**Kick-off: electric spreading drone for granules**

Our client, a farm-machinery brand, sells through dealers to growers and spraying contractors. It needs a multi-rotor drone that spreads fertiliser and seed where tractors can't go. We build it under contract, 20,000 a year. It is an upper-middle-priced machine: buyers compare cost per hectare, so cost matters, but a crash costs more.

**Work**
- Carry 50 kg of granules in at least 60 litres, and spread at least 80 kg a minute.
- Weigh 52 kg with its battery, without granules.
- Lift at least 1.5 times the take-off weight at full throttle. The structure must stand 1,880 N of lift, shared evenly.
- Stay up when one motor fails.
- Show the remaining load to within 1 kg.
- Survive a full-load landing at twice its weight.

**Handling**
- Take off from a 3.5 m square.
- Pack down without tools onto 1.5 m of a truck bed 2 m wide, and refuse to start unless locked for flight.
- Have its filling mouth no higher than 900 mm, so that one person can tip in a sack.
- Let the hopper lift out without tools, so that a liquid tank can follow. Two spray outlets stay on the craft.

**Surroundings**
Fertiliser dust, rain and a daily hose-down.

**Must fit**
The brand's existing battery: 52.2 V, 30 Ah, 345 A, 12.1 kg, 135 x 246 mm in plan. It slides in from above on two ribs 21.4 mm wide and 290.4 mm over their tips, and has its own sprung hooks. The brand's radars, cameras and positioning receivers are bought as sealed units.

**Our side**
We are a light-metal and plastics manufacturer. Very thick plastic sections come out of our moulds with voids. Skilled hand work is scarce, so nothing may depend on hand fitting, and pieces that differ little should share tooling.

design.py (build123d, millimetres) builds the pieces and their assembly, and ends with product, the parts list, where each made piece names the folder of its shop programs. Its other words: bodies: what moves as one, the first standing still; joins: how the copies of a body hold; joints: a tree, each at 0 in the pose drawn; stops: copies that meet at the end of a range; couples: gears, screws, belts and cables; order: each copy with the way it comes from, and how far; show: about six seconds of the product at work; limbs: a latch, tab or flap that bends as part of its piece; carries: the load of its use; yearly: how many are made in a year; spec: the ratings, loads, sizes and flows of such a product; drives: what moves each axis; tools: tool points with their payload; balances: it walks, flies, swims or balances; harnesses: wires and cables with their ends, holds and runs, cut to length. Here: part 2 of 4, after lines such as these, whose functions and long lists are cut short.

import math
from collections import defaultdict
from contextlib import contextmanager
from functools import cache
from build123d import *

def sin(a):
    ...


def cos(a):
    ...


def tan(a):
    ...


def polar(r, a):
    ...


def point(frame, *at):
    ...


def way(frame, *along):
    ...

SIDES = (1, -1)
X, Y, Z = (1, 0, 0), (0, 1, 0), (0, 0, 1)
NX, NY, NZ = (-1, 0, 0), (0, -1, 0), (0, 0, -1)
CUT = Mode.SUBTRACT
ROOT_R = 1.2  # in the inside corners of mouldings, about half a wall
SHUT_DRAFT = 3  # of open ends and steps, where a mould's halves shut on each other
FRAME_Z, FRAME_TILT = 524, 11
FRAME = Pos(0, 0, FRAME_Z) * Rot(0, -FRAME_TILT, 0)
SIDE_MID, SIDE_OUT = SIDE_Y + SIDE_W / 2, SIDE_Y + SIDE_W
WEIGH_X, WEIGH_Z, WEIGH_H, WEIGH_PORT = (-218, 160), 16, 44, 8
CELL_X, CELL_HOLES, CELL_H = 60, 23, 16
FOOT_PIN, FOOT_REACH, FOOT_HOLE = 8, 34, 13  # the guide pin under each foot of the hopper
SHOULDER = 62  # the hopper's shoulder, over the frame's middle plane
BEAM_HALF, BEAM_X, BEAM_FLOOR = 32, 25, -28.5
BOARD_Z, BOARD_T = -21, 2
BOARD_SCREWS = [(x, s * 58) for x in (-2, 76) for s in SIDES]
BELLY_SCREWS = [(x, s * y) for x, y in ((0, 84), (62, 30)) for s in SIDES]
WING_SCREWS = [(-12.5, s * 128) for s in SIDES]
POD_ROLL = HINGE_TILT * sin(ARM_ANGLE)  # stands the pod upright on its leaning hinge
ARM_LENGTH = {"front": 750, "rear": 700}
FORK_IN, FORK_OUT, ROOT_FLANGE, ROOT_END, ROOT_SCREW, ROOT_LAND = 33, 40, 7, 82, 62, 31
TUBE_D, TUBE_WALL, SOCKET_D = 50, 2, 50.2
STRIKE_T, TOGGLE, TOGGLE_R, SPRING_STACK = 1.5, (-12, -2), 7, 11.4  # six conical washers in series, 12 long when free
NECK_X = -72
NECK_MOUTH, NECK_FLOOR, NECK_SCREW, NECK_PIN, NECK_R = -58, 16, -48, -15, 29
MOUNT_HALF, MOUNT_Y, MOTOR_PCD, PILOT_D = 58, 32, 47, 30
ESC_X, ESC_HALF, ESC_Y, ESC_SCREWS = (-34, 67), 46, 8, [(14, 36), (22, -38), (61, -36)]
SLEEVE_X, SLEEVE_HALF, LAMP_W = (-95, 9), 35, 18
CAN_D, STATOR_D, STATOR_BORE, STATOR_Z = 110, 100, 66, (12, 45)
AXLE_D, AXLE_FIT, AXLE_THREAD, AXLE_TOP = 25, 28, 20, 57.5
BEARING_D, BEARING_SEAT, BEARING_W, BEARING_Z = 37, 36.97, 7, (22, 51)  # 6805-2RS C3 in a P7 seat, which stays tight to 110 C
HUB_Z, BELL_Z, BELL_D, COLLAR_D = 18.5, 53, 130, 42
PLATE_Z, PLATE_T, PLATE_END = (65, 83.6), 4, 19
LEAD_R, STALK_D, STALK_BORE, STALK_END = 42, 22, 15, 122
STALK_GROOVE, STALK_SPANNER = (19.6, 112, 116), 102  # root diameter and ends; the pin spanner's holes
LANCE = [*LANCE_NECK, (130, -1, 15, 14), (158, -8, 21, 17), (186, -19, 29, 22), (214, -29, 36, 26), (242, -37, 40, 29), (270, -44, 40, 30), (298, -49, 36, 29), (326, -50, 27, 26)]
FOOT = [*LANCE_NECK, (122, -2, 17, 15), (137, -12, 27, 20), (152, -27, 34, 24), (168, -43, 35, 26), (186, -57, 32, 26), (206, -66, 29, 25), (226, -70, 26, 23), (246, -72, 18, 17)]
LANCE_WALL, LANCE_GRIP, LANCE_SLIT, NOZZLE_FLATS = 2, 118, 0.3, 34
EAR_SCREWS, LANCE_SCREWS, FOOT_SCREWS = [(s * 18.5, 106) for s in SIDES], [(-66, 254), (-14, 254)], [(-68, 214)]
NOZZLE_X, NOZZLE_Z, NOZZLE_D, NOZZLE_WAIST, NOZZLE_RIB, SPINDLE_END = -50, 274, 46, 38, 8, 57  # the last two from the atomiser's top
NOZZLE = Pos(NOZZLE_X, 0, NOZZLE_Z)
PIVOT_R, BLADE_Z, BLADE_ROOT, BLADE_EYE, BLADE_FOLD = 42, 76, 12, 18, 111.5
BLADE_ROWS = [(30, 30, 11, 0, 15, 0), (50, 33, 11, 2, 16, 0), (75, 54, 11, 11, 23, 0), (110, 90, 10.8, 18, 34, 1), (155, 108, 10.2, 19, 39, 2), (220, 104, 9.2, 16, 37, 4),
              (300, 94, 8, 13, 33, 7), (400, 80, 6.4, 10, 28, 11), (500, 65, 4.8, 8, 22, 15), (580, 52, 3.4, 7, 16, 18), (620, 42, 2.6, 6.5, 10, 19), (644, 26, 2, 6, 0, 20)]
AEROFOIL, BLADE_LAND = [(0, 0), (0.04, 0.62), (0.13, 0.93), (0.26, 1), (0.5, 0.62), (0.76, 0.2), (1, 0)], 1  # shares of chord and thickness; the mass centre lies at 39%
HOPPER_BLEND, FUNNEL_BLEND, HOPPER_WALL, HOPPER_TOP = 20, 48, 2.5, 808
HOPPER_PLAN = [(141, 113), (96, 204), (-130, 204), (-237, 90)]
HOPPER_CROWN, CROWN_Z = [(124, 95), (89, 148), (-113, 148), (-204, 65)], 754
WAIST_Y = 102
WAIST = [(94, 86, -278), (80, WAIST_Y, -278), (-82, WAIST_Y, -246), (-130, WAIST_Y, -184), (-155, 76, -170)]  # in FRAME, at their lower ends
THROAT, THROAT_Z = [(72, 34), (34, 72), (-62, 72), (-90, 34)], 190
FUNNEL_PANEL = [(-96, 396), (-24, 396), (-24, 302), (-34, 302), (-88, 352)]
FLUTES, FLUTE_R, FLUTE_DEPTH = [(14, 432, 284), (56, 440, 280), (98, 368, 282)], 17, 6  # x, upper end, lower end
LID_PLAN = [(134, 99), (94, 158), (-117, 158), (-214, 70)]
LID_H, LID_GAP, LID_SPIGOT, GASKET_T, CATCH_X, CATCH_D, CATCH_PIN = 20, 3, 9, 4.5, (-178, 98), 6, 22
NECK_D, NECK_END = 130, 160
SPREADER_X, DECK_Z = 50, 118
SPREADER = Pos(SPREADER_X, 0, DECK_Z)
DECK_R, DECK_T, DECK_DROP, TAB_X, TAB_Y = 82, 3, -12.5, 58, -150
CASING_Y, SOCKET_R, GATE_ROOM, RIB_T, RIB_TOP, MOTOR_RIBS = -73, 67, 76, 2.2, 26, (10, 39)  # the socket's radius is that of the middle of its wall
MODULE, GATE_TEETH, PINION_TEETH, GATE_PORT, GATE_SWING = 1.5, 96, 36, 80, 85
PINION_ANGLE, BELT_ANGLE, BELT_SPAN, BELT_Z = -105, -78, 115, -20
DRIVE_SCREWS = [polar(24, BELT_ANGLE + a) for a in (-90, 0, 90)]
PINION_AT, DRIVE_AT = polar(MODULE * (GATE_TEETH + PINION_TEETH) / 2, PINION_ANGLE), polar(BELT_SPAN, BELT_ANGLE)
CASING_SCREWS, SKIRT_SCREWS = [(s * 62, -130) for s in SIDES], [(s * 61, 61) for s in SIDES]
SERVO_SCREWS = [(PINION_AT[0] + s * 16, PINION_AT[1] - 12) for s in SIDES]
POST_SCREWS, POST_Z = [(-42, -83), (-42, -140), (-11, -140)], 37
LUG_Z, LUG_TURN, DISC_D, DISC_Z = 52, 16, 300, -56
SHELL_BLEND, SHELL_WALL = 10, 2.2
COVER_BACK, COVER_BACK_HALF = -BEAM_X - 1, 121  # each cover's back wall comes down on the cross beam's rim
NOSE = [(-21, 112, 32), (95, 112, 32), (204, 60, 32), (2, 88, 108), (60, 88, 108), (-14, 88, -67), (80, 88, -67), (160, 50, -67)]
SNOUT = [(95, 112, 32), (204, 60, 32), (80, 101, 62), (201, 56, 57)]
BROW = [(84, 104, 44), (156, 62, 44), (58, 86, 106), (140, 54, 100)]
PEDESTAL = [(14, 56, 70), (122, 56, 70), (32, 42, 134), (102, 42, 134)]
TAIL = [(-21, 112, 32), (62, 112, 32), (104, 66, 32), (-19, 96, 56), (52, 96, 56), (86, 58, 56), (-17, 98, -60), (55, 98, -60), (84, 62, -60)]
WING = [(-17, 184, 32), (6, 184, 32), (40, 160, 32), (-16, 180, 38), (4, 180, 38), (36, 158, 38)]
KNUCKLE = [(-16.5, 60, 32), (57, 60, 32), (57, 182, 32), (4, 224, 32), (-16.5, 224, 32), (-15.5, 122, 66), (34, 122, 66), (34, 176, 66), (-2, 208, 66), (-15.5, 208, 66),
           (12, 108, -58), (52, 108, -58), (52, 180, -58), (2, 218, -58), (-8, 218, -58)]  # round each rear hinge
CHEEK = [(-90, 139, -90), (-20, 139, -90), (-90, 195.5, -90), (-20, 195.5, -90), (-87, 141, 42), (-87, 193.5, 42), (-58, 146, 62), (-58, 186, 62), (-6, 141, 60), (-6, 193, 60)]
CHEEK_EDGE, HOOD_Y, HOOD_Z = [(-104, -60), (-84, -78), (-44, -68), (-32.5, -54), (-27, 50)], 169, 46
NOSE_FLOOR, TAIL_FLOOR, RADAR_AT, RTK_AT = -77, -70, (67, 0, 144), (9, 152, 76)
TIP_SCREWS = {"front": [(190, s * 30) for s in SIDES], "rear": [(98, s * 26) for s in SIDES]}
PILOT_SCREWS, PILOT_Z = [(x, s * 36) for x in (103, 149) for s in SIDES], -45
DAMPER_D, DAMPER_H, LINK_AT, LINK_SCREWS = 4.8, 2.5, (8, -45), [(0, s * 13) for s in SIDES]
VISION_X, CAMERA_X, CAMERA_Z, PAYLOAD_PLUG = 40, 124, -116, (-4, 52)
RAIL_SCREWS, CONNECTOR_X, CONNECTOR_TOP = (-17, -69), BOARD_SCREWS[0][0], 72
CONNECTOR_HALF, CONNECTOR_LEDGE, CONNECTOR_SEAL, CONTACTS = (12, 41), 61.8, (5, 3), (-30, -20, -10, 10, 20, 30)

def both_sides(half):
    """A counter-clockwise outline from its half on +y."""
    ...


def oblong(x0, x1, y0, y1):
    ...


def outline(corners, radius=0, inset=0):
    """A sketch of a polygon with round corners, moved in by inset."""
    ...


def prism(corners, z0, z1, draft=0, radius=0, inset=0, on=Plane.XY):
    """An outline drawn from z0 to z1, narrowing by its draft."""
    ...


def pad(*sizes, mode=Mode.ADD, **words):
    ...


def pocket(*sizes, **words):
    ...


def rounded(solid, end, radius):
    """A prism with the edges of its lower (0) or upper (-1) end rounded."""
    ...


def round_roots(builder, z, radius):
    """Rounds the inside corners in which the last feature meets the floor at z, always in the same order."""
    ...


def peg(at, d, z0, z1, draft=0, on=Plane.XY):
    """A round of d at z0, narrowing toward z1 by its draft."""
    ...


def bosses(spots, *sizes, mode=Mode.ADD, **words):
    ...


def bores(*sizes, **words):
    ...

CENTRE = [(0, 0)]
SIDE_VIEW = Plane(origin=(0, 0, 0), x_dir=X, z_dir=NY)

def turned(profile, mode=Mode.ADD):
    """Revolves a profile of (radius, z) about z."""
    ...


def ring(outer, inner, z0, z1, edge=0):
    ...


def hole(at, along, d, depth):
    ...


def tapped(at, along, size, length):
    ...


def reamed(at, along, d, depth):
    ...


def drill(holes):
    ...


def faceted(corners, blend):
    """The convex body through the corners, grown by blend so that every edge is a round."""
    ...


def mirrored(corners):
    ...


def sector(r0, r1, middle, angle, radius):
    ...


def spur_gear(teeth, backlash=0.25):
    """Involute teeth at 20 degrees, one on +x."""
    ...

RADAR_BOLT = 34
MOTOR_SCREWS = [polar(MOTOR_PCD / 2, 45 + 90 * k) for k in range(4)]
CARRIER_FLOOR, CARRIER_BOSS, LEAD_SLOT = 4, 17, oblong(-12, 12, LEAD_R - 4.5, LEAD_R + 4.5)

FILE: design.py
def stator_carrier_casting():
    with BuildPart() as casting:
        turned([(12.8, 0), (52, 0), (51.8, CARRIER_FLOOR), (35.6, CARRIER_FLOOR), (35.2, STATOR_Z[0] + 0.4), (34, STATOR_Z[0] + 0.4), (33.4, STATOR_Z[1]), (30.4, STATOR_Z[1]),
                (29.3, CARRIER_FLOOR), (18.4, CARRIER_FLOOR), (17.9, CARRIER_BOSS), (13.6, CARRIER_BOSS)])
        pocket(LEAD_SLOT, 0, CARRIER_FLOOR, -5, 4)  # the grommet of the stator's leads plugs this, so that the floor roofs the pod
    return casting.part


STATOR_CARRIER_HOLES = [*(hole((*at, 0), Z, 5.5, 6) for at in MOTOR_SCREWS), *(hole((s * 36, 0, CARRIER_FLOOR + 2), (-s, 0, 0), 3, 9) for s in SIDES)]  # the last two drain the hub outward


def make_stator_carrier():
    with BuildPart() as carrier:
        add(stator_carrier_casting())
        turned(ring(72, STATOR_BORE - 0.05, STATOR_Z[0], 50), CUT)
        turned([(0, 0), (AXLE_FIT / 2, 0), (AXLE_FIT / 2, 20), (0, 20)], CUT)
        drill(STATOR_CARRIER_HOLES)
    return carrier.part


AXLE = [(AXLE_THREAD / 2 - 0.5, -3), (PILOT_D / 2 - 0.03, -3), (PILOT_D / 2 - 0.03, 0), (AXLE_FIT / 2 + 0.025, 0), (AXLE_FIT / 2 + 0.025, BEARING_Z[0] - 1.5), (AXLE_FIT / 2 - 0.3, BEARING_Z[0]),
        (AXLE_D / 2, BEARING_Z[0]), (AXLE_D / 2, AXLE_TOP - 0.6), (AXLE_D / 2 - 0.6, AXLE_TOP), (AXLE_THREAD / 2 - 0.5, AXLE_TOP)]
THREAD_Z, CAP_Z = 47, BEARING_Z[1] + BEARING_W


def make_motor_axle():
    with BuildPart() as axle:
        turned(AXLE)
        bores(CENTRE, AXLE_THREAD, THREAD_Z - 3, AXLE_TOP)
    return axle.part


SPIGOT = [(AXLE_THREAD / 2 - 0.7, THREAD_Z), (AXLE_THREAD / 2, THREAD_Z + 0.7), (AXLE_THREAD / 2, CAP_Z - 2), (AXLE_THREAD / 2 - 0.8, CAP_Z - 2), (AXLE_THREAD / 2 - 0.8, CAP_Z), (14, CAP_Z)]
AXLE_CAP = [(0, THREAD_Z), *SPIGOT, (14, CAP_Z + 6), (0, CAP_Z + 6)]
AXLE_CAP_HOLES = [hole((s * 9, 0, CAP_Z + 6), NZ, 4, 3.5) for s in SIDES]  # for a pin spanner
STALK = [(STALK_BORE / 2, THREAD_Z), *SPIGOT, (14, CAP_Z + 6), (STALK_D / 2, CAP_Z + 12), (STALK_D / 2, STALK_END - 1), (STALK_D / 2 - 1, STALK_END), (STALK_BORE / 2, STALK_END)]


def make_axle_cap():
    with BuildPart() as cap:
        turned(AXLE_CAP)
        drill(AXLE_CAP_HOLES)
    return cap.part


STALK_HOLES = [hole((s * STALK_D / 2, 0, STALK_SPANNER), (-s, 0, 0), 4, 6) for s in SIDES]


def make_stalk():
    with BuildPart() as stalk:
        turned(STALK)
        turned(ring(STALK_D + 2, *STALK_GROOVE), CUT)  # takes the bead of the lance or foot
        drill(STALK_HOLES)
    return stalk.part


SPACER_LENGTH = BEARING_Z[1] - BEARING_Z[0] - BEARING_W
INNER_SPACER, OUTER_SPACER = ring(33.2, AXLE_D + 0.2, 0, SPACER_LENGTH, 2.6), ring(BEARING_D - 0.2, 34, 0, SPACER_LENGTH)  # the outer one centres the inner for the axle
BLADE_BUSH = ring(12, 8.4, 0, PLATE_Z[1] - PLATE_Z[0] - PLATE_T)


def make_inner_spacer():
    with BuildPart() as spacer:
        turned(INNER_SPACER)
    return spacer.part


def make_outer_spacer():
    with BuildPart() as spacer:
        turned(OUTER_SPACER)
    return spacer.part


def make_blade_bush():
    with BuildPart() as bush:
        turned(BLADE_BUSH)
    return bush.part


PIVOTS = [(s * PIVOT_R, 0) for s in SIDES]
CLIP_GROOVE = (39, BEARING_Z[0] - 1.6, BEARING_Z[0])  # DIN 472, 37 mm bore


def motor_bell_casting():
    deck, top = BELL_Z + 3.5, PLATE_Z[1] + PLATE_T
    with BuildPart() as casting:
        turned([(18.1, HUB_Z), (22.3, HUB_Z), (23.2, BELL_Z), (54.2, BELL_Z), (54.6, BELL_Z - 5), (57.7, BELL_Z - 5), (58, BELL_Z), (BELL_D / 2, BELL_Z), (BELL_D / 2 - 0.2, deck),
                (23.2, deck), (23, PLATE_Z[0]), (COLLAR_D / 2 + 0.2, PLATE_Z[0]), (COLLAR_D / 2 - 0.2, top), (17.6, top), (16.7, CAP_Z), (17.1, CAP_Z)])
        for a in (60, 120, 240, 300):  # vents
            pocket([(28, -9), (48, -18), (48, 18), (28, 9)], BELL_Z, deck, -5, 4, on=Plane(Rot(0, 0, a)))
        for a in range(30, 360, 60):  # spokes
            pad(oblong(22, 54, -1.6, 1.6), deck, deck + 5, 4, on=Plane(Rot(0, 0, a)))
        add([prism(oblong(55.5, 64, -1.1, 1.1), deck, deck + 4, 4, on=Plane(Rot(0, 0, a))) for a in range(0, 360, 15)])  # fan vanes
        bosses(PIVOTS, 17, deck, PLATE_Z[0], 3)
        bores(PIVOTS, 6, PLATE_Z[0], BELL_Z, 3)
    return casting.part


MOTOR_BELL_HOLES = [tapped((*at, PLATE_Z[0]), NZ, 8, 15) for at in PIVOTS]


def make_motor_bell():
    with BuildPart() as bell:
        add(motor_bell_casting())
        turned([(0, HUB_Z), (BEARING_D / 2 + 0.5, HUB_Z), (BEARING_SEAT / 2, HUB_Z + 0.5), (BEARING_SEAT / 2, CAP_Z), (0, CAP_Z)], CUT)
        bores(CENTRE, *CLIP_GROOVE)
        turned(ring(CAN_D + 0.05, 100, BELL_Z - 6, BELL_Z), CUT)
        drill(MOTOR_BELL_HOLES)
    return bell.part


def make_hub_cap():
    """Keeps rain and wash water off an upper rotor's bearings."""
    with BuildPart() as cap:
        turned([(0, 0), (15.2, 0), (15.4, -7), (17, -7), (17.6, -6), (17.8, 0), (COLLAR_D / 2 + 1, 0), (COLLAR_D / 2, 1.8), (0, 2.5)])
    return cap.part


PLATE_OUTLINE = [(PIVOT_R + PLATE_END, -17), (PIVOT_R + PLATE_END, 17), (0, 31), (-PIVOT_R - PLATE_END, 17), (-PIVOT_R - PLATE_END, -17), (0, -31)]
PLATE_CORNER, PLATE_BORE = 18, COLLAR_D + 0.7


def make_clamp_plate():
    with BuildPart() as plate:
        pad(PLATE_OUTLINE, 0, PLATE_T, 0, PLATE_CORNER)
        bores(CENTRE, PLATE_BORE, 0, PLATE_T)
        bores(PIVOTS, 8.2, 0, PLATE_T)
    return plate.part


def blade_section(x, chord, thick, pitch, lead, rise, foil=AEROFOIL, share=1):
    """A cambered aerofoil with a narrow land at each edge, where the mould parts."""
    camber = 0.04 * chord * min((x - 30) / 100, 1)

    def skin(s):
        return [(x, lead - f * chord * cos(pitch), rise + (lead - f * chord) * sin(pitch) + 4 * camber * f * (1 - f) + s * share * (BLADE_LAND + t * (thick - BLADE_LAND)) / 2) for f, t in foil]

    top, under = skin(1), skin(-1)
    steps = [f ** 0.75 for f, _ in foil]
    return Face(Wire([Edge.make_spline(top, parameters=steps), Edge.make_line(top[-1], under[-1]), Edge.make_spline(under, parameters=steps), Edge.make_line(under[0], top[0])]))


BLADE_CUFF, BLADE_BORE = 44, 12.25
SPAR_SHARE, SPAR_COVER, SPAR_END, SPAR_EYE, SPAR_PIPS, PIP = 0.42, 3, 450, 17, (140, 280, 420), oblong(-2, 2, -1.1, 1.1)


def blade_cuff(inset, half):
    corners = oblong(-BLADE_EYE, BLADE_CUFF, -BLADE_EYE, BLADE_EYE)
    return prism(corners, 0, half, 2, BLADE_EYE - 4, inset) + prism(corners, 0, -half, 2, BLADE_EYE - 4, inset)


@cache
def blade_form():
    with BuildPart() as blade:
        loft([blade_section(*row) for row in BLADE_ROWS])
        add(blade_cuff(0, BLADE_ROOT / 2))
        for s in SIDES:
            bores(CENTRE, BLADE_BORE, 0, s * BLADE_ROOT / 2, -0.6)
    return blade.part


@cache
def spar_plank():
    with BuildPart() as plank:
        loft([blade_section(*row, [(SPAR_COVER / row[1], 0.5), *AEROFOIL[3:5], (0.57, 0.45)], SPAR_SHARE) for row in BLADE_ROWS])
        split(bisect_by=Plane.YZ.offset(SPAR_END), keep=Keep.BOTTOM)
    return plank.part


@cache
def spar_room():
    """The spar with its eye and its pips, which hold it in the middle of the blade's mould."""
    plank, high = spar_plank(), BLADE_ROOT / 2 + 2
    pips = [plank.intersect(Plane.YZ.offset(x) * Face.make_rect(200, 200)).face().center() for x in SPAR_PIPS]
    with BuildPart() as spar:
        add(plank)
        add(blade_cuff(SPAR_COVER, SPAR_SHARE * BLADE_ROOT / 2))
        for s in SIDES:
            bosses(CENTRE, SPAR_EYE, 0, s * high, 2)
            add([prism(PIP, 0, s * high, 3, on=Plane(at)) for at in pips])
    return spar.part


def make_blade_spar_ccw():
    """The first of two shots of one resin: in a single shot the thick root would be left with voids"""
    room, form = spar_room(), blade_form()
    with BuildPart() as spar:
        add(room)
        add(form, mode=Mode.INTERSECT)
    return spar.part


def make_blade_ccw():
    room, form = spar_room(), blade_form()
    with BuildPart() as blade:
        add(form)
        add(room, mode=CUT)
    return blade.part


def other_hand(piece):
    with BuildPart() as twin:
        add(piece)
        mirror(about=Plane.XZ, mode=Mode.REPLACE)
    return twin.part


def make_blade_spar_cw():
    return other_hand(make_blade_spar_ccw())


def make_blade_cw():
    return other_hand(make_blade_ccw())


WELL_FLOOR = 3


def half_shell(outer, room, screws, side, on):
    """One half of a split housing: side 1 has the posts for the tapping screws, side -1 the wells for their heads."""
    add(outer)
    add(room - [peg(at, 6 if side > 0 else 10, 0, side * 50, -0.6, on=on) for at in screws], mode=CUT)
    if side > 0:
        add([peg(at, 2.45, 0, 18, 0.5, on=on) & room for at in screws], mode=CUT)
    else:
        bores(screws, 6.6, -WELL_FLOOR, -50, -0.6, on=on)
        bores(screws, 3.3, 0, -WELL_FLOOR, on=on)


def lance_ends(rows):
    return rows[0][0] + 2, rows[-1][0] - 2


def lance_body(rows, inset, side):
    """Lofted through half ellipses, whose centres lie just past the seam for draft."""
    top, end = lance_ends(rows)
    arcs = [Edge.make_ellipse(long - inset, wide - inset, Plane((x, side * 0.6, z), X, (0, 0, -side)), -20, 200) for z, x, long, wide in rows]
    skin = Solid.make_loft([Wire([arc, Edge.make_line(arc @ 1, arc @ 0)]) for arc in arcs])
    return skin & prism(oblong(-150, 50, LANCE_GRIP if inset else top, end - inset), 0, side * 50, SHUT_DRAFT, on=SIDE_VIEW)


def nozzle_waist(play=0):
    ends, half = (NOZZLE_RIB - 2, NOZZLE_RIB + 2), (NOZZLE_FLATS + play) / 2
    return peg((0, 0), NOZZLE_WAIST + play, *ends) & prism(oblong(-30, 30, -half, half), *ends)


def past_seam(side):
    """The other half's side of the seam, which opens to a slit along the collar."""
    slit = -side * LANCE_SLIT / 2
    return prism([(slit, 0), (slit, LANCE_GRIP + 2), (0, LANCE_GRIP + 20), (0, 400), (side * 90, 400), (side * 90, 0)], -200, 100, on=Plane.YZ)


def lance_half(rows, screws, side):
    """The screws in its ears draw the collar shut on the stalk, in any direction; a lance's rib keys the atomiser by the flats of its waist."""
    (top, end), (ear, ear_z), (_, z0, z1), grip = lance_ends(rows), EAR_SCREWS[0], STALK_GROOVE, STALK_D / 2
    outer, room = lance_body(rows, 0, side), lance_body(rows, LANCE_WALL, side)
    if rows is LANCE:
        room -= prism(oblong(-150, 50, NOZZLE_Z + NOZZLE_RIB - 0.7, NOZZLE_Z + NOZZLE_RIB + 0.7), 0, side * 50, -0.6, on=SIDE_VIEW)
    with BuildPart() as half:
        half_shell(outer, room, screws, side, SIDE_VIEW)
        pad(oblong(-ear - 4.5, ear + 4.5, ear_z - 4.5, ear_z + 4.5), 0, side * WELL_FLOOR, 2, 4, on=SIDE_VIEW)
        if side > 0:
            bosses(EAR_SCREWS, 6.4, WELL_FLOOR, 7.5, 2, on=SIDE_VIEW)
        bores(EAR_SCREWS, 2.45 if side > 0 else 3.3, 0, side * 7.5, 0.5, on=SIDE_VIEW)
        turned([(0, top - 1), (grip, top - 1), (grip, z0 + 0.1), (grip - 1, z0 + 1.1), (grip - 1, z1 - 1.1), (grip, z1 - 0.1), (grip, LANCE_GRIP + 1), (0, LANCE_GRIP + 1)], CUT)
        if rows is LANCE:
            add(NOZZLE * nozzle_waist(0.1), mode=CUT)
            bores([(NOZZLE_X, 0)], NOZZLE_WAIST + 0.1, end - 6, end + 1)
        add(past_seam(side), mode=CUT)
    return half.part


def make_pod_foot():
    return lance_half(FOOT, FOOT_SCREWS, 1)


def make_pod_foot_cover():
    return lance_half(FOOT, FOOT_SCREWS, -1)


def make_nozzle_housing():
    return lance_half(LANCE, LANCE_SCREWS, 1)


def make_nozzle_cover():
    return lance_half(LANCE, LANCE_SCREWS, -1)


def make_atomiser_disc():
    with BuildPart() as disc:
        turned([(1.7, 0), (5, 0), (5.1, 3), (29.9, 3), (30, 5), (1.7, 5)])
        add([prism(oblong(13, 29, -0.6, 0.6), 3, 0.8, 3, on=Plane(Rot(0, 0, a))) for a in range(0, 360, 20)])
        pocket(oblong(-3.1, 3.1, -2.3, 2.3), 0, 2)  # takes the flats of the spindle
    return disc.part


# ---------------------------------------------------------------- nose and tail
SHELL = {"front": [(mirrored(NOSE), 0, 0), (mirrored(WING), 0.6, 3), (mirrored(BROW), 0, 3), (mirrored(PEDESTAL), 0, 3), (mirrored(SNOUT), 0.6, 0)],
         "rear": [(mirrored(TAIL), 0, 0), *(([(x, s * y, z) for x, y, z in corners], 0, 0) for corners in (KNUCKLE, CHEEK) for s in SIDES)]}  # each body's corners, set-back and root radius
BELLY = {"front": SHELL["front"][:1], "rear": SHELL["rear"][:3]}
RADAR_SCREWS = [(0, s * 28) for s in SIDES]
RTK_SCREWS = [(s * 12, 0) for s in SIDES]
VISION_SCREWS, CAMERA_SCREWS = [(0, s * 55) for s in SIDES], [(0, s * 22) for s in SIDES]


def shell_body(bodies, inset):
    with BuildPart() as body:
        for corners, back, root in bodies:
            add(faceted(corners, SHELL_BLEND - inset - back))
            if root:
                fillet(body.edges(Select.NEW), root + inset)
    return body.part.solid()


def under_tail_cover():
    """The room for the frame and the swinging arms."""
    (_, low), *_, (_, high) = CHEEK_EDGE
    with BuildPart() as room:
        pad([(-200, low), *CHEEK_EDGE, (200, high), (200, -200), (-200, -200)], -300, 300, on=SIDE_VIEW)
        pocket(oblong(-200, 200, -300, 300), HOOD_Z, high)
        pocket(oblong(-200, 200, -HOOD_Y, HOOD_Y), BEAM_HALF, high, -SHUT_DRAFT)
        pocket(oblong(-10, 52, -HOOD_Y - 9, HOOD_Y + 9), BEAM_HALF, high, -SHUT_DRAFT)  # round the bay's partition
        pad(oblong(-200, 0, -SIDE_OUT - 0.5, SIDE_OUT + 0.5), BEAM_HALF, -200, -SHUT_DRAFT)
    return room.part


def over_belly():
    return prism([*BELLY_STEP, (260, 200), (-200, 200)], -300, 300, on=SIDE_VIEW)


def over_tail_belly():
    with BuildPart() as room:
        add(over_belly())
        for s in SIDES:
            pad(oblong(-200, 260, s * (HOOD_Y - 1), s * 300), -HOOD_Z, 200, -SHUT_DRAFT)
    return room.part


def partition(line, z0, z1, side):
    """A rib along a line of points, which thickens from z0 to z1."""
    spots = [Vector(x, side * y) for x, y in line]
    return [prism(oblong(-0.4, (b - a).length + 0.4, -0.6, 0.6), z0, z1, -0.55, on=Plane(a, b - a, Z)) for a, b in zip(spots, spots[1:])]


def behind_cover(inset):
    return prism(oblong(-60, COVER_BACK, -COVER_BACK_HALF, COVER_BACK_HALF), BEAM_HALF, 70, -SHUT_DRAFT, 0, -inset)


def upper_shell(end, ribs=()):
    """Hollows the cover, with wells for its own screws and posts for the belly's."""
    posts = [*(peg(at, 12.5, BEAM_HALF, 110, -1) for at in WING_SCREWS), *(peg(at, 6.4, BEAM_HALF, 110, -0.6) for at in TIP_SCREWS[end])]
    add(shell_body(SHELL[end], 0) - behind_cover(0))
    add((room := shell_body(SHELL[end], SHELL_WALL)) - [behind_cover(SHELL_WALL), *posts, *ribs], mode=CUT)
    bores(WING_SCREWS, 8.6, BEAM_HALF + 2.5, 110, -1)
    bores(WING_SCREWS, 4.5, BEAM_HALF, BEAM_HALF + 2.5)
    add([peg(at, 2.9, BEAM_HALF, BEAM_HALF + 30, 0.5) & room for at in TIP_SCREWS[end]], mode=CUT)


BELLY_STEP = [(-200, -BEAM_HALF), (BEAM_X + 0.5, -BEAM_HALF), (BEAM_X + 4, BEAM_HALF), (260, BEAM_HALF)]


def lower_shell(end, ribs=()):
    """Hollows the cover under the cross beam, with screw wells up to the beam and up to the upper cover."""
    wells = ((BELLY_SCREWS, -BEAM_HALF), (TIP_SCREWS[end], BEAM_HALF))
    add(shell_body(BELLY[end], 0))
    add(shell_body(BELLY[end], SHELL_WALL) - [*(peg(at, 12.5, z, -90, -1) for spots, z in wells for at in spots), *ribs], mode=CUT)
    for spots, z in wells:
        bores(spots, 8.6, z - 2.5, -90, -1)
        bores(spots, 4.5, z, z - 2.5)


VENT_PATCH = (66, 37, 0.3)
VENT = {s: Plane((32, s * 100, 70), X, (0, s * 76, 24)).offset(SHELL_BLEND - SHELL_WALL).location * Pos(0, -s * 7.5, 0) for s in SIDES}  # inside the nose's flanks


def louvres():
    return [prism(oblong(x, x + 3, s * 101, s * 111), 66, 125, -0.6, 1) for x in range(3, 63, 7) for s in SIDES]


def make_vent_membrane():
    """Lets the nose breathe through its louvres, and keeps water and dust out"""
    with BuildPart() as membrane:
        with BuildSketch():
            RectangleRounded(*VENT_PATCH[:2], 3)
        extrude(amount=VENT_PATCH[2])
    return membrane.part


WING_WALLS = [(-28, 165.5), (40, 174)], [(52, 168.5), (22.5, 129), (22.5, 121), (52, 121)]  # stand on the cross beam's walls, and shut the bay off under each wing


def make_nose_cover():
    with BuildPart() as cover:
        upper_shell("front", [rib for s in SIDES for wall in WING_WALLS for rib in partition(wall, BEAM_HALF, 50, s)])
        split(bisect_by=Plane.XY.offset(BEAM_HALF), keep=Keep.TOP)
        add([prism(oblong(0, 65, s * 99, s * 125), 63, 125, -1, 1) - faceted(mirrored(NOSE), SHELL_BLEND - 0.6) for s in SIDES], mode=CUT)  # sunk field round the louvres
        add(louvres(), mode=CUT)
        x, _, z = RADAR_AT
        bores([(x + dx, dy) for dx, dy in RADAR_SCREWS], 4.5, z - SHELL_WALL, z)
        bores([(x, 0)], 16, z - SHELL_WALL, z)
    return cover.part


def make_nose_belly():
    floor = NOSE_FLOOR + SHELL_WALL
    with BuildPart() as belly:
        lower_shell("front")
        add(over_belly(), mode=CUT)
        bosses(PILOT_SCREWS, 6, PILOT_Z - DAMPER_H, floor - 1, -0.6)
        for s in SIDES:  # ribs tie the posts to the screw wells
            pad([(x, s * (y + t)) for t in (0.7, -0.7) for x, y in [(67, 31), (103, 36), (149, 36)][::1 if t > 0 else -1]], floor + 12, floor - 1, -0.6)
        bores(PILOT_SCREWS, 2.3, PILOT_Z - DAMPER_H, PILOT_Z - DAMPER_H - 10, 0.5)
        bores([(LINK_AT[0] + dx, LINK_AT[1] + dy) for dx, dy in LINK_SCREWS], 3.4, NOSE_FLOOR, floor)
        for x, screws in ((VISION_X, VISION_SCREWS), (CAMERA_X, CAMERA_SCREWS)):
            bores([(x + dx, dy) for dx, dy in screws], 4.5, NOSE_FLOOR, floor)
            bores([(x, 0)], 16, NOSE_FLOOR, floor)
        bores([PAYLOAD_PLUG], 16.2, NOSE_FLOOR, floor)  # M16 panel socket
        bores([(-8, 0)], 5, NOSE_FLOOR, floor)  # drain
    return belly.part


CONNECTOR_PLAN = both_sides([(CONNECTOR_X + s * CONNECTOR_HALF[0], CONNECTOR_HALF[1]) for s in SIDES])


def make_connector_seal():
    """Squeezed by a third between the battery connector's ledge and the tail cover"""
    with BuildPart() as seal:
        pad(CONNECTOR_PLAN, 0, CONNECTOR_SEAL[1], 0, 3, -CONNECTOR_SEAL[0])
        pocket(CONNECTOR_PLAN, 0, CONNECTOR_SEAL[1], 0, 3)
    return seal.part


BAY_WALL = [(-26, 127), (-19, 165.5), (42, 173.5), (66, 154)]  # stands on the cross beam's walls, and shuts the board's bay off from the hinge


def make_tail_cover():
    """Hoods cover the hinges, and cheeks the ends of the side beams."""
    with BuildPart() as cover:
        upper_shell("rear", [rib for s in SIDES for rib in partition(BAY_WALL, BEAM_HALF, 90, s)])
        add(under_tail_cover(), mode=CUT)
        pocket(CONNECTOR_PLAN, 62, 70, 0, 3, -0.8)  # the battery connector stands through this
        x, y, z = RTK_AT
        for s in SIDES:
            bores([(x + dx, s * y + dy) for dx, dy in RTK_SCREWS], 3.4, z - 4, z)
            bores([(x, s * y)], 12, z - 4, z)
    return cover.part


RADAR_LEAD = (40, 80)


def make_tail_belly():
    with BuildPart() as belly:
        lower_shell("rear", [rib for s in SIDES for rib in partition([(-30, HOOD_Y - 4), (70, HOOD_Y - 4)], -BEAM_HALF, -90, s)])
        add(over_tail_belly(), mode=CUT)
        bores([(12, s * 190) for s in SIDES], 5, -HOOD_Z, -90)  # drains of the hoods
        bores([RADAR_LEAD], 12, TAIL_FLOOR, TAIL_FLOOR + SHELL_WALL)
        bores([(48, 0)], 5, TAIL_FLOOR, TAIL_FLOOR + SHELL_WALL)  # drain
    return belly.part


DRUM_R, DRUM_HALF, DRUM_BLEND, DRUM_Z, DRUM_HUB = 48, 72, 21, -44.5, (23, 82)
DRUM_SEAM, DRUM_SCREWS, DRUM_LEAD = Plane.XY.offset(DRUM_Z), [(a * 35, b * 34) for a in SIDES for b in SIDES], 4.2


def radar_drum(inset):
    """A drum across the craft with a hub at each end, flat where it meets its saddle."""
    hub, end = DRUM_HUB
    right = both_sides([(2.8, end), (hub, end - 2), (hub + 2, DRUM_HALF + 1), (DRUM_R, DRUM_HALF - 3)])
    with BuildPart() as drum:
        with BuildSketch(DRUM_SEAM) as section:
            Polygon(*((-r, y) for r, y in right), *right[::-1], align=None)
            fillet([v for v in section.vertices() if abs(v.X) > DRUM_R - 1], DRUM_BLEND)
            fillet([v for v in section.vertices() if hub - 1 < abs(v.X) < hub + 3], 3)
            if inset:
                offset(amount=-inset, kind=Kind.INTERSECTION)
            split(bisect_by=Plane.YZ)
        revolve(axis=Axis(DRUM_SEAM.origin, Y))
        split(bisect_by=Plane.XY.offset(-inset), keep=Keep.BOTTOM)
    return drum.part.solid()


def drum_lead():
    return peg((0, DRUM_Z), DRUM_LEAD, -DRUM_HALF, -DRUM_HUB[1] - 0.5, on=SIDE_VIEW)


def drum_half(side):
    outer, room = radar_drum(0), radar_drum(SHELL_WALL)
    with BuildPart() as half:
        half_shell(outer, room, DRUM_SCREWS, side, DRUM_SEAM)
        split(bisect_by=DRUM_SEAM, keep=Keep.TOP if side > 0 else Keep.BOTTOM)
        add(drum_lead(), mode=CUT)
        bores([(0, s * RADAR_BOLT) for s in SIDES], 4.5, 0, -SHELL_WALL)
    return half.part


def make_radar_case():
    return drum_half(1)


def make_radome():
    return drum_half(-1)


# ---------------------------------------------------------------- boards
def bare_board(corners, screws, d, thickness):
    with BuildPart() as board:
        pad(corners, 0, thickness, 0, 3)
        bores(screws, d, 0, thickness)
    return board.part


BEAM_BOARD = oblong(-15, 85, -80, 80)
ESC_BOARD, ESC_HOLES = oblong(*ESC_X, -ESC_HALF, ESC_HALF), [(x, -z) for x, z in ESC_SCREWS]
PILOT_BOARD = oblong(96, 164, -48, 48)
SPREADER_BOARD = oblong(-47.5, -5.5, -145.5, -77.5)
TAB_SLOT, TAB_SLOT_Y = (3, 22), 23  # for the battery connector's two tabs
TERMINAL_H = 5
ARM_TERMINALS, TRUNK_TERMINALS = ({s: [(x, s * y) for x in xs] for s in SIDES} for xs, y in ((range(26, 69, 14), 26), ((19.5, 34.5), 56)))
FEED_TERMINALS, PHASE_TERMINALS = [(-28.5, s * 6.5) for s in SIDES], [(60.5, y) for y in (-16, 0, 16)]
CAN = ["CANH", "CANL"]
BUS = ["+12V", "GND", *CAN]
ARM_NUMBERS, TRUNK_ARMS = {"front": (0, 1), "rear": (3, 2)}, {"front": (2, 3), "rear": (3, 2)}  # along the motor bus, for a beam's +y and -y side


def motor_bus(n):
    return [f"MOTOR{n}_H", f"MOTOR{n}_L"]


def arm_signals(n):
    """The motor bus runs out to one controller of a pod and back from the other; each has a throttle pulse line as well."""
    return [net for k in (0, 1) for net in (*motor_bus(n + k), f"THROTTLE{2 * n + k + 1}", "GND")]


def trunk_signals(n):
    return [*(motor_bus(n) if n == 2 else CAN), f"THROTTLE{2 * n + 1}", "GND", f"THROTTLE{2 * n + 2}", "GND"]


PILOT_SUPPLY, PILOT_SIGNALS = ["VPILOT", "GND", "+12V", "+12V_RADAR", "+12V_CAMERA"], [*motor_bus(0), *CAN, "GND", "GND", *(f"THROTTLE{k + 1}" for k in range(8))]
PILOT_UNITS = {"video link": ("+12V_LINK", 0.42), "front radar": ("+12V_RADAR", 0.85), "vision module": ("+12V_VISION", 0.33), "camera": ("+12V_CAMERA", 1)}  # rail and amps


def make_power_board():
    with BuildPart() as board:
        add(make_hub_board())
        with BuildSketch():
            with Locations(*((CONNECTOR_X, s * TAB_SLOT_Y) for s in SIDES)):
                SlotOverall(*TAB_SLOT[::-1], rotation=90)
        extrude(amount=BOARD_T, mode=CUT)
    return board.part


def make_hub_board():
    return bare_board(BEAM_BOARD, BOARD_SCREWS, 4.3, BOARD_T)


def make_speed_controller():
    return bare_board(ESC_BOARD, ESC_HOLES, 3.2, BOARD_T)


def make_flight_controller():
    return bare_board(PILOT_BOARD, PILOT_SCREWS, DAMPER_D, 1.6)


def make_spreader_board():
    return bare_board(SPREADER_BOARD, POST_SCREWS, 3.2, 1.6)


# ---------------------------------------------------------------- hopper
def sunk_panel(corners, normal, blend, inset):
    centre = sum(corners, Vector()) / len(corners)
    return faceted([*(c + normal * (blend - 1) for c in corners), *(c + (c - centre) * 0.5 + normal * (blend + 10) for c in corners)], 5 + inset)

def flute(x, top, low, side, inset):
    with BuildPart() as groove:
        with BuildSketch(Plane.YZ):
            SlotCenterToCenter(top - low, 2 * (FLUTE_R + inset), rotation=90)
            split(bisect_by=Plane.YZ, keep=Keep.TOP if side > 0 else Keep.BOTTOM)
        revolve(axis=Axis.Z)
    return Pos(x, side * (WAIST_Y + FUNNEL_BLEND + FLUTE_R - FLUTE_DEPTH), (top + low) / 2) * groove.part


def hopper_body(inset):
    """The upper bin stands upright; the round waist and funnel lie square to the frame, so that they lift out through it."""
    shoulder = [(x, y, FRAME_Z + (SHOULDER + HOPPER_BLEND) / cos(FRAME_TILT) + x * tan(FRAME_TILT)) for x, y in HOPPER_PLAN]
    bin_ = [*shoulder, *((x, y, CROWN_Z) for x, y in HOPPER_PLAN), *((x, y, HOPPER_TOP - HOPPER_BLEND) for x, y in HOPPER_CROWN)]
    waist = [point(FRAME, u, y, w) for u, y, low in WAIST for w in (SHOULDER + 30, low)]
    throat = [(SPREADER_X + x, y, THROAT_Z + FUNNEL_BLEND) for x, y in THROAT]
    cheek, middle = Vector(HOPPER_PLAN[3]) - Vector(HOPPER_PLAN[2]), (Vector(HOPPER_PLAN[2]) + Vector(HOPPER_PLAN[3])) / 2
    with BuildPart() as body:
        add(faceted(mirrored(bin_), HOPPER_BLEND - inset))
        add(faceted(mirrored(waist + throat), FUNNEL_BLEND - inset))
        fillet(body.edges(Select.NEW), 2 + inset)
        bosses([(SPREADER_X, 0)], NECK_D - 2 * inset, THROAT_Z + 10, NECK_END - 30)
        fillet(body.edges(Select.NEW), 3.5 + inset)
        for s in SIDES:
            grip = [Vector(middle.X, s * middle.Y, z) + Vector(cheek.X, s * cheek.Y).normalized() * t for t, z in oblong(-46, 46, 676, 722)]
            add(sunk_panel(grip, Vector(cheek.Y, -s * cheek.X).normalized(), HOPPER_BLEND, inset), mode=CUT)
            panel = sunk_panel([Vector(x, s * WAIST_Y, z) for x, z in FUNNEL_PANEL], Vector(0, s, 0), FUNNEL_BLEND, inset)
            add([panel, *(flute(*each, s, inset) for each in FLUTES)], mode=CUT)  # the ribs between them stiffen the funnel's flanks
            fillet(body.edges(Select.NEW), 8 - inset)
    return body.part.solid()


FEET = [(WEIGH_X[0], 0), *((CELL_X, s * SIDE_MID) for s in SIDES)]
HOPPER_HOLES = [
    *(hole(point(FRAME, *at, SHOULDER - 1), way(FRAME, *Z), 6.5, 6) for at in FEET),
    *(hole(point(SPREADER, *polar(NECK_D / 2 + 1, a), LUG_Z), (-cos(a), -sin(a), 0), d, 6) for a, d in ((0, 5.5), (180, 5.5), (90, 6.5))),
]
MOUTH_INSET, MOUTH_CORNER, MOUTH_LIP, LID_CORNER, CATCH_SLOT = 52, 20, 2.7, 50, (25, 8)


def blown_hopper(inset):
    """The mouth and the two slots for the catches are blown as domes, which are shaved off with the outlet's end."""
    (long, wide), wall, dome = CATCH_SLOT, HOPPER_WALL - inset, (HOPPER_TOP - 5, HOPPER_TOP + 9)
    with BuildPart() as body:
        add(hopper_body(inset))
        slots = [prism(oblong(x - wide / 2, x + wide / 2, -long / 2, long / 2), *dome, 0, 3, -wall) for x in CATCH_X]
        add([prism(both_sides(LID_PLAN), *dome, 0, MOUTH_INSET + MOUTH_CORNER, MOUTH_INSET - wall), *slots])
        fillet(body.edges(Select.NEW), 3.2 + inset)
    return body.part


def make_hopper():
    with BuildPart() as hopper:
        add(blown_hopper(0))
        add(blown_hopper(HOPPER_WALL), mode=CUT)
        pad(oblong(-300, 300, -300, 300), NECK_END, HOPPER_TOP + MOUTH_LIP, mode=Mode.INTERSECT)
        drill(HOPPER_HOLES)
    return hopper.part


SOLE = (110, 24, 4)


def make_sole_plate():
    """Spreads a foot's 320 N along the hopper's shoulder."""
    with BuildPart() as plate:
        with BuildSketch():
            RectangleRounded(*SOLE[:2], 8)
            Circle(3.25, mode=CUT)
        extrude(amount=SOLE[2])
    return plate.part


def make_hopper_lid():
    plan = both_sides(LID_PLAN)
    with BuildPart() as lid:
        pad(plan, 0, LID_H, 3, LID_CORNER)
        fillet(lid.edges().group_by(Axis.Z)[-1], 4)
        add(rounded(prism(plan, 2.5, LID_H, -3, LID_CORNER, 17), 0, ROOT_R), mode=CUT)
        add(rounded(prism(plan, 0, LID_H - 2.5, 3, LID_CORNER, 2.5) - prism(plan, 0, LID_H, -3, LID_CORNER, 14.6), -1, ROOT_R), mode=CUT)
        for y in (-70, 0, 70):  # stiffening ribs
            pad(oblong(-125, 45, y - 0.9, y + 0.9), 2.5, 9, 1)
            round_roots(lid, 2.5, ROOT_R / 2)
        corner = MOUTH_INSET + MOUTH_CORNER
        add(prism(plan, 0, -LID_SPIGOT, 0.6, corner, MOUTH_INSET + 0.6) - prism(plan, 0, -LID_SPIGOT, -0.6, corner, MOUTH_INSET + 2.2))  # spigot in the mouth
        round_roots(lid, 0, ROOT_R / 2)
        for x in CATCH_X:  # keyholes
            bores([(x, 0)], CATCH_D + 0.3, 0, 2.5)
            pocket(oblong(x - 1.6, x + 1.6, -CATCH_PIN / 2 - 0.3, CATCH_PIN / 2 + 0.3), 0, 2.5)
    return lid.part


def make_lid_gasket():
    with BuildPart() as gasket:
        pad(both_sides(LID_PLAN), 0, GASKET_T, 0, LID_CORNER, 17)
        pocket(both_sides(LID_PLAN), 0, GASKET_T, 0, LID_CORNER, 28)
    return gasket.part


CATCH_SEAL, CATCH_HEAD_Z = (32, 24, 3), 4.5


def make_catch_seal():
    """Squeezed by a third under the catch's head: it closes the keyhole and keeps the catch from turning."""
    with BuildPart() as seal:
        turned(ring(*CATCH_SEAL[:2], 0, CATCH_SEAL[2]))
    return seal.part


# ---------------------------------------------------------------- spreader
def gate_ports():
    return [sector(24, 59, a, GATE_PORT, 4) for a in (0, 180)]


def bayonet_slots(reach=74):
    entry = NECK_D / 2 * sin(LUG_TURN) + 0.8
    corners = [(-4.5, LUG_Z - 4.5), (entry + 6.5, LUG_Z - 4.5), (entry + 6.5, 74), (entry - 6.5, 74), (entry - 6.5, LUG_Z + 5), (3, LUG_Z + 4.25), (-4.5, LUG_Z + 4.25)]
    return [prism(corners, 56, reach, on=Plane(Rot(0, 0, a) * Plane.YZ.location)) for a in (0, 180)]


KNOB_Y, KNOB_NUT_Y = 80, 76.6
SPREADER_BODY_HOLES = [hole((0, KNOB_Y, LUG_Z), NY, 6.5, 16)]
HUB_SEAT, HUB_SEATS = 18.95, [(28, 18), (-12, -7)]  # for two 6800 bearings, from mouth to shoulder


def deck_rib(x, y0, y1, z0, z1):
    """A rib along y, with rounded roots on a foot that lies within the deck."""
    plan = oblong(x - RIB_T / 2, x + RIB_T / 2, y0, y1)
    with BuildPart() as rib:
        pad(plan, z0, DECK_T / 2, inset=-1)
        pad(plan, z0, z1, 0.6)
        round_roots(rib, z0, ROOT_R / 2)
    return rib.part


def spreader_body_moulding():
    tab, posts = oblong(-TAB_X, TAB_X, TAB_Y, -20), CASING_SCREWS + SKIRT_SCREWS
    with BuildPart() as body:
        bosses(CENTRE, 2 * DECK_R, DECK_DROP, DECK_T, 1)
        pad(tab, DECK_DROP, DECK_T, 1, 10)
        bosses(posts, 11.5, DECK_DROP, DECK_T, 1)
        add([rounded(room, -1, ROOT_R) for room in (peg((0, 0), 2 * DECK_R - 6, DECK_DROP, 0, 1), prism(tab, DECK_DROP, 0, 1, 10, 3))], mode=CUT)
        turned([(65.3, DECK_T), (69.4, DECK_T), (68.7, 68), (66.6, 68), (65.9, 66.5)])  # socket for the hopper's neck
        round_roots(body, DECK_T, ROOT_R)
        pad(oblong(-8, 8, 66.5, KNOB_Y), DECK_T, 62, 0.55, 1.5)
        pocket(oblong(-5.15, 5.15, 69.3, KNOB_NUT_Y), LUG_Z - 5.8, 62, -0.55)  # holds the lock knob's nut
        pocket(oblong(-5.3, 5.3, 69.2, 77.2), 0, LUG_Z - 8, 0.55, 1)
        turned([(9.25, -12), (12.35, -12), (12.5, 0), (12.5, DECK_T), (12.1, 28), (9.3, 28), (9.2, 18), (8.5, 18), (8.2, -7), (9.2, -7)])  # hub
        turned([(0, -7), (8.2, -7), (8.5, 18), (0, 18)], CUT)
        with PolarLocations(0, 2, BELT_ANGLE + 90):  # spokes hold the hub square against the belt's pull
            add(deck_rib(0, 11, SOCKET_R, DECK_T, RIB_TOP))
        for x in MOTOR_RIBS:  # a rib under the motor, and a web from its end to the socket
            add(deck_rib(x, TAB_Y + 2, -math.sqrt(GATE_ROOM**2 - x**2), 0, DECK_DROP + 0.5))
            add(deck_rib(x, CASING_Y + 1, -math.sqrt(SOCKET_R**2 - x**2), DECK_T, RIB_TOP))
        extrude(gate_ports(), DECK_T, mode=CUT)
        bosses(SERVO_SCREWS, 6, 12, DECK_T, -1)
        bosses(POST_SCREWS, 6, POST_Z, DECK_T, -0.6)
        bores(SERVO_SCREWS, 2.3, 12, DECK_T, 0.5)
        bores(POST_SCREWS, 2.3, POST_Z, POST_Z - 10, 0.5)
        bores(posts, 2.45, DECK_T, DECK_DROP, 0.5)
        bores([PINION_AT], 14.2, 0, DECK_T)
        with BuildSketch():  # the motor slides in these slots to tension the belt
            for spots, d in ((CENTRE, 14.2), (DRIVE_SCREWS, 4.3)):
                with Locations(DRIVE_AT), Locations(*spots):
                    SlotCenterToCenter(2, d, rotation=BELT_ANGLE)
        extrude(amount=DECK_T, mode=CUT)
        add(bayonet_slots(), mode=CUT)
    return body.part


def make_spreader_body():
    with BuildPart() as body:
        add(spreader_body_moulding())
        for seat in HUB_SEATS:
            bores(CENTRE, HUB_SEAT, *seat)
        drill(SPREADER_BODY_HOLES)
    return body.part


SKIRT_Z, COVER_T = -29, 0.5
BELT_BOX, BELT_TUNNEL = oblong(-TAB_X, TAB_X, TAB_Y, -64), oblong(-24, 100, -24, 24)


def make_belt_cover():
    """Clamped between body and skirt, it roofs the belt against granules."""
    with BuildPart() as cover:
        with BuildSketch():
            Circle(DECK_R + 2)
            Circle(DECK_R - 4, mode=CUT)
            add([outline(BELT_BOX, 10), Rot(0, 0, BELT_ANGLE) * outline(BELT_TUNNEL, 23)])
            with Locations(*CASING_SCREWS, *SKIRT_SCREWS):
                Circle(5.5)
                Circle(1.65, mode=CUT)
            with Locations((0, 0), DRIVE_AT):
                Circle(7.6, mode=CUT)
            with Locations(DRIVE_AT), Locations(*DRIVE_SCREWS):  # a key reaches the motor's screws with the belt on
                Circle(4.6, mode=CUT)
        extrude(amount=COVER_T)
    return cover.part


def make_spreader_skirt():
    """The flared guard over the disc; it also boxes in the belt."""
    spoke = Plane(Rot(0, 0, BELT_ANGLE))
    box, tunnel = BELT_BOX, BELT_TUNNEL
    with BuildPart() as skirt:
        turned([(79, DECK_DROP), (79, DECK_DROP - 2.5), (91, DECK_DROP - 2.5), (110, SKIRT_Z), (114, SKIRT_Z), (113.9, SKIRT_Z + 0.8), (92, DECK_DROP)])
        pad(box, SKIRT_Z, DECK_DROP, 1, 10, -0.3)
        pad(tunnel, SKIRT_Z, DECK_DROP, 1, 23, on=spoke)
        bosses(CASING_SCREWS, 13, SKIRT_Z, DECK_DROP, 1)
        for room in (prism(box, SKIRT_Z + 2.2, DECK_DROP, -1, 10, 2.6), prism(tunnel, SKIRT_Z + 2.2, DECK_DROP, -1, 23, 2.8, on=spoke)):
            add(rounded(room, 0, ROOT_R), mode=CUT)
        bores(CENTRE, 11, SKIRT_Z, SKIRT_Z + 2.2)
        bores(CASING_SCREWS, 8, SKIRT_Z, DECK_DROP - 2.5, 1)
        bores(CASING_SCREWS + SKIRT_SCREWS, 3.3, DECK_DROP - 2.5, DECK_DROP)
    return skirt.part


CASING_TOP, GLAND_AT = 64, (-116, 43.5)
CASING_PLAN = oblong(-TAB_X, TAB_X, TAB_Y, CASING_Y)


def casing_room():
    return rounded(prism(CASING_PLAN, DECK_T, CASING_TOP - 2.2, 1, 10, 2.5), -1, ROOT_R)


def gland_hole(reach=0):
    return peg(GLAND_AT, 12.2, -TAB_X - reach, 0, on=Plane.YZ) - casing_room()


def make_drive_casing():
    with BuildPart() as casing:
        pad(CASING_PLAN, DECK_T, CASING_TOP, 1, 10, 0.3)
        fillet(casing.edges().group_by(Axis.Z)[-1], 3)
        for x, y in CASING_SCREWS:
            pad(oblong(x - 7, x + 7, y - 7, y + 7), DECK_T, DECK_T + 2.5, 1, 2)
        add(casing_room(), mode=CUT)
        bores(CASING_SCREWS, 3.3, DECK_T, DECK_T + 2.5)
        add(gland_hole(), mode=CUT)
    return casing.part


GEAR_Z = (-4.4, -0.4)


def make_gate():
    with BuildPart() as gate:
        extrude(Pos(0, 0, GEAR_Z[0]) * spur_gear(GATE_TEETH), GEAR_Z[1] - GEAR_Z[0], Z)
        extrude(gate_ports(), -5, mode=CUT)
        bores(CENTRE, 25.3, *GEAR_Z, -0.6)
    return gate.part


def make_gate_pinion():
    with BuildPart() as pinion:
        extrude(Pos(0, 0, GEAR_Z[0]) * spur_gear(PINION_TEETH), GEAR_Z[1] - GEAR_Z[0], Z)
        pocket(oblong(-4.05, 4.05, -4.05, 4.05), -2.6, 0)  # takes the servo's square
        bores(CENTRE, 3.3, GEAR_Z[0], -2.6)
    return pinion.part


GATE_FLANGE = ring(38, 25, -11.8, -4.6, 0.4)
GATE_FLANGE_HOLES = [tapped((0, 19, -8.2), NY, 4, 8.5)]


def make_gate_flange():
    with BuildPart() as flange:
        turned(GATE_FLANGE)
        drill(GATE_FLANGE_HOLES)
    return flange.part


DISC_HUB, STIRRER_Z, VANE_Z, SHAFT_END = -40, 38, (46, 60), -84
DISC_SEAT = DISC_HUB + 1.6  # a steel washer spreads the shoulder's load over the hub
DISC_SHAFT = [(0, SHAFT_END), (3.2, SHAFT_END), (4, SHAFT_END + 0.8), (4, DISC_SEAT), (4.7, DISC_SEAT), (5, DISC_SEAT + 0.3), (5, 23), (6, 23), (6, VANE_Z[0]), (4, VANE_Z[0]),
              (4, 60.3), (3, 60.3), (3, 61.1), (4, 61.1), (4, 63.5), (3.5, 64), (0, 64)]
DISC_SHAFT_HOLES = [reamed((-6, 0, STIRRER_Z), X, 4, 15), reamed((-4, 0, DISC_HUB - 3), X, 3, 11), hole((-4, 0, SHAFT_END + 5), X, 2.1, 10),
                    hole((5, 0, BELT_Z), NX, 4.2, 0.65)]  # the last takes the pulley's set screw


def make_disc_shaft():
    with BuildPart() as shaft:
        turned(DISC_SHAFT)
        drill(DISC_SHAFT_HOLES)
    return shaft.part


def make_spreading_disc():
    def vane(width):
        with BuildSketch() as sketch:
            SlotArc(Edge.make_three_point_arc(polar(22, 0), polar(86, 14), polar(DISC_D / 2 - 4, 30)), width)
        return sketch.sketch.face().outer_wire()

    blade = Solid.make_loft([Pos(0, 0, DISC_Z + 2) * vane(2.8), Pos(0, 0, DISC_Z + 20) * vane(2)], ruled=True)
    with BuildPart() as disc:
        turned([(4.1, DISC_Z), (DISC_D / 2, DISC_Z), (DISC_D / 2 - 0.2, DISC_Z + 3), (8.6, DISC_Z + 3), (8.3, DISC_HUB), (4.25, DISC_HUB)])
        with PolarLocations(0, 6):
            add(blade)
        pocket(oblong(-10, 10, -1.55, 1.55), DISC_HUB - 5, DISC_HUB, -1)  # takes the drive pin
    return disc.part


VANE_MAGNETS = [(s * 44, 0) for s in SIDES]


def make_sensing_vane():
    """The shaft drags it round in an empty throat; granules stall it. Each magnet gives the board's linear Hall sensor 0.45 mT."""
    with BuildPart() as vane:
        bosses([*CENTRE, *VANE_MAGNETS], 14, *VANE_Z, 1)
        pad(oblong(VANE_MAGNETS[1][0], VANE_MAGNETS[0][0], -1.4, 1.4), *VANE_Z, 1)
        bores(CENTRE, 8.3, *VANE_Z, -0.5)
        bores(VANE_MAGNETS, 10.2, VANE_Z[0], VANE_Z[0] + 5)
        bores(VANE_MAGNETS, 9.5, VANE_Z[1], VANE_Z[0] + 7, 1)
    return vane.part


# ---------------------------------------------------------------- bought parts
def hex_socket(across, z0, z1):
    pocket([polar(across / 2 / cos(30), 60 * k) for k in range(6)], z0, z1)


def shank(d, length):
    return [(0, -length), (0.38 * d, -length), (d / 2, 0.12 * d - length), (d / 2, 0)]


def cap_screw(d, length):
    head, key = {3: (5.5, 2.5), 4: (7, 3), 5: (8.5, 4), 6: (10, 5)}[d]
    with BuildPart() as screw:
        turned([*shank(d, length), (head / 2, 0), (head / 2, 0.9 * d), (0.45 * head, d), (0, d)])
        hex_socket(key, 0.45 * d, d)
    return screw.part


def button_screw(d, length):
    head, key = {3: (5.7, 2), 4: (7.6, 2.5), 5: (9.5, 3), 6: (10.5, 4), 8: (14, 5)}[d]
    with BuildPart() as screw:
        turned([*shank(d, length), (head / 2, 0), (head / 2, 0.08 * d), (0.45 * head, 0.22 * d), (0.22 * head, 0.55 * d), (0, 0.55 * d)])
        hex_socket(key, 0.2 * d, d)
    return screw.part


def tapping_screw(d, length):
    with BuildPart() as screw:
        turned([(0, -length), (0.1 * d, -length), (d / 2, 0.8 * d - length), (d / 2, 0), (0.95 * d, 0), (0.95 * d, 0.48 * d), (0.62 * d, 0.83 * d), (0, 0.83 * d)])
        for a in (0, 90):
            pocket(oblong(-0.5 * d, 0.5 * d, -0.12 * d, 0.12 * d), 0.38 * d, d, on=Plane(Rot(0, 0, a)))
    return screw.part


def set_screw(d, length):
    with BuildPart() as screw:
        turned([*shank(d, length), (0, 0)])
        hex_socket(d / 2, -d / 2, 0)
    return screw.part


def lock_nut(d):
    across, high, whole = {4: (7, 3.2, 5), 5: (8, 4.7, 6.2), 6: (10, 5.2, 7)}[d]
    with BuildPart() as nut:
        pad([polar(across / 2 / cos(30), 60 * k) for k in range(6)], 0, high)
        bosses(CENTRE, 0.94 * across, high, whole, 15)
        bores(CENTRE, d, 0, whole)
    return nut.part


def make_flange_nut():
    with BuildPart() as nut:
        add(lock_nut(6))
        turned(ring(14.2, 6, 0, 1.1))
    return nut.part


def panel_nut(d, across):
    with BuildPart() as nut:
        pad([polar(across / 2 / cos(30), 60 * k) for k in range(6)], 0, 3)
        bores(CENTRE, d, 0, 3)
    return nut.part


def plain(profile):
    with BuildPart() as piece:
        turned(profile)
    return piece.part


def grommet(d, wall):
    r = d / 2
    return plain([(r - 1.5, -wall - 1.5), (r + 2.5, -wall - 1.5), (r + 2.5, -wall), (r, -wall), (r, 0), (r + 2.5, 0), (r + 2.5, 1.5), (r - 1.5, 1.5)])


def make_spring_stack():
    pitch = SPRING_STACK / 6
    inside = [(3.2 if k % 2 == 0 else 3.8, k * pitch) for k in range(7)]
    outside = [(5 if k % 2 == 0 else 7, k * pitch + s * (pitch - 0.4)) for k in range(7) for s in ((0,) if k % 2 == 0 else (-1, 1))]
    return plain(outside + inside[::-1])


def open_ring(outer, inner, thick, gap):
    with BuildPart() as clip:
        turned(ring(outer, inner, 0, thick))
        pocket(oblong(0, outer, -gap / 2, gap / 2), 0, thick)
    return clip.part


def arm_tube(end):
    """Roll-wrapped carbon tube, drilled in one jig: the root's screws and the mount's spring pin hold the pod upright while the bond cures."""
    neck = ARM_LENGTH[end] + NECK_X
    with BuildPart() as tube:
        add(Plane.YZ * Rot(0, 0, 45) * plain(ring(TUBE_D, TUBE_D - 2 * TUBE_WALL, ROOT_FLANGE, neck + NECK_FLOOR, 1)))
        bores([(ROOT_SCREW, 0)], 5.3, -30, 30)
        pocket(oblong(neck + NECK_SCREW - 2.2, neck + NECK_SCREW + 2.2, -5, 5), -30, 30, 0, 2, on=SIDE_VIEW)
        for roll in (POD_ROLL, 180 - POD_ROLL):  # the pin's hole for either hand of arm
            bores([(neck + NECK_PIN, 0)], 4, -30, 0, on=Plane(Rot(roll, 0, 0) * SIDE_VIEW.location))
    return tube.part


def make_stator():
    with BuildPart() as stator:
        turned(ring(STATOR_D, STATOR_BORE, *STATOR_Z))
        turned(ring(96, 74, STATOR_Z[0] - 4.5, STATOR_Z[1] + 4.5, 2))
        add([prism(oblong(48.5, 51, -0.9, 0.9), *STATOR_Z, on=Plane(Rot(0, 0, a + 5))) for a in range(0, 360, 10)], mode=CUT)
        pad(LEAD_SLOT, 0, STATOR_Z[0] - 3, -5, 4)  # rubber grommet of the leads
    return stator.part


def make_magnet_ring():
    """The magnets begin level with the stator, so the axle enters the first bearing before they pull."""
    with BuildPart() as rotor:
        turned(ring(CAN_D, STATOR_D + 1.2, 8, BELL_Z, 0.4))
        bores(CENTRE, CAN_D - 4, 8, STATOR_Z[0])
    return rotor.part


def make_arm_lamp():
    with BuildPart() as lamp:
        pad(oblong(-33, 33, -33, 33), SLEEVE_X[0], SLEEVE_X[0] - LAMP_W, 12, 14, on=Plane.YZ)
        bores(CENTRE, SOCKET_D, SLEEVE_X[0], SLEEVE_X[0] - LAMP_W, on=Plane.YZ)
    return lamp.part


def make_atomiser():
    with BuildPart() as unit:
        turned(ring(NOZZLE_D, 0, 0, SPINDLE_END - 15, 1))
        add(peg((0, 0), NOZZLE_D + 2, NOZZLE_RIB - 1.1, NOZZLE_RIB + 1.1) - nozzle_waist(), mode=CUT)
        bosses(CENTRE, NOZZLE_WAIST, SPINDLE_END - 15, SPINDLE_END - 5)
        bores(CENTRE, 6.1, SPINDLE_END - 21, SPINDLE_END)
    return unit.part


def make_atomiser_spindle():
    with BuildPart() as spindle:
        turned(ring(6, 0, SPINDLE_END - 21, SPINDLE_END))
        for s in SIDES:
            pocket(oblong(-4, 4, s * 2.25, s * 4), SPINDLE_END - 2.5, SPINDLE_END)
        bores(CENTRE, 3, SPINDLE_END - 8, SPINDLE_END)
    return spindle.part


def make_load_cell():
    with BuildPart() as cell:
        pad(oblong(-30, 30, -11, 11), 0, 5, 0, 5)
        pad(oblong(-16, 16, -11, 11), 5, CELL_H, 0, 6)
        with BuildSketch():  # the slot points at the hopper's middle, and lets it grow or shrink by 2 mm a side
            SlotCenterToCenter(4, FOOT_PIN + 0.5, rotation=90)
        extrude(amount=CELL_H, mode=CUT)
        bores([(s * CELL_HOLES, 0) for s in SIDES], 4.5, 0, 5)
    return cell.part
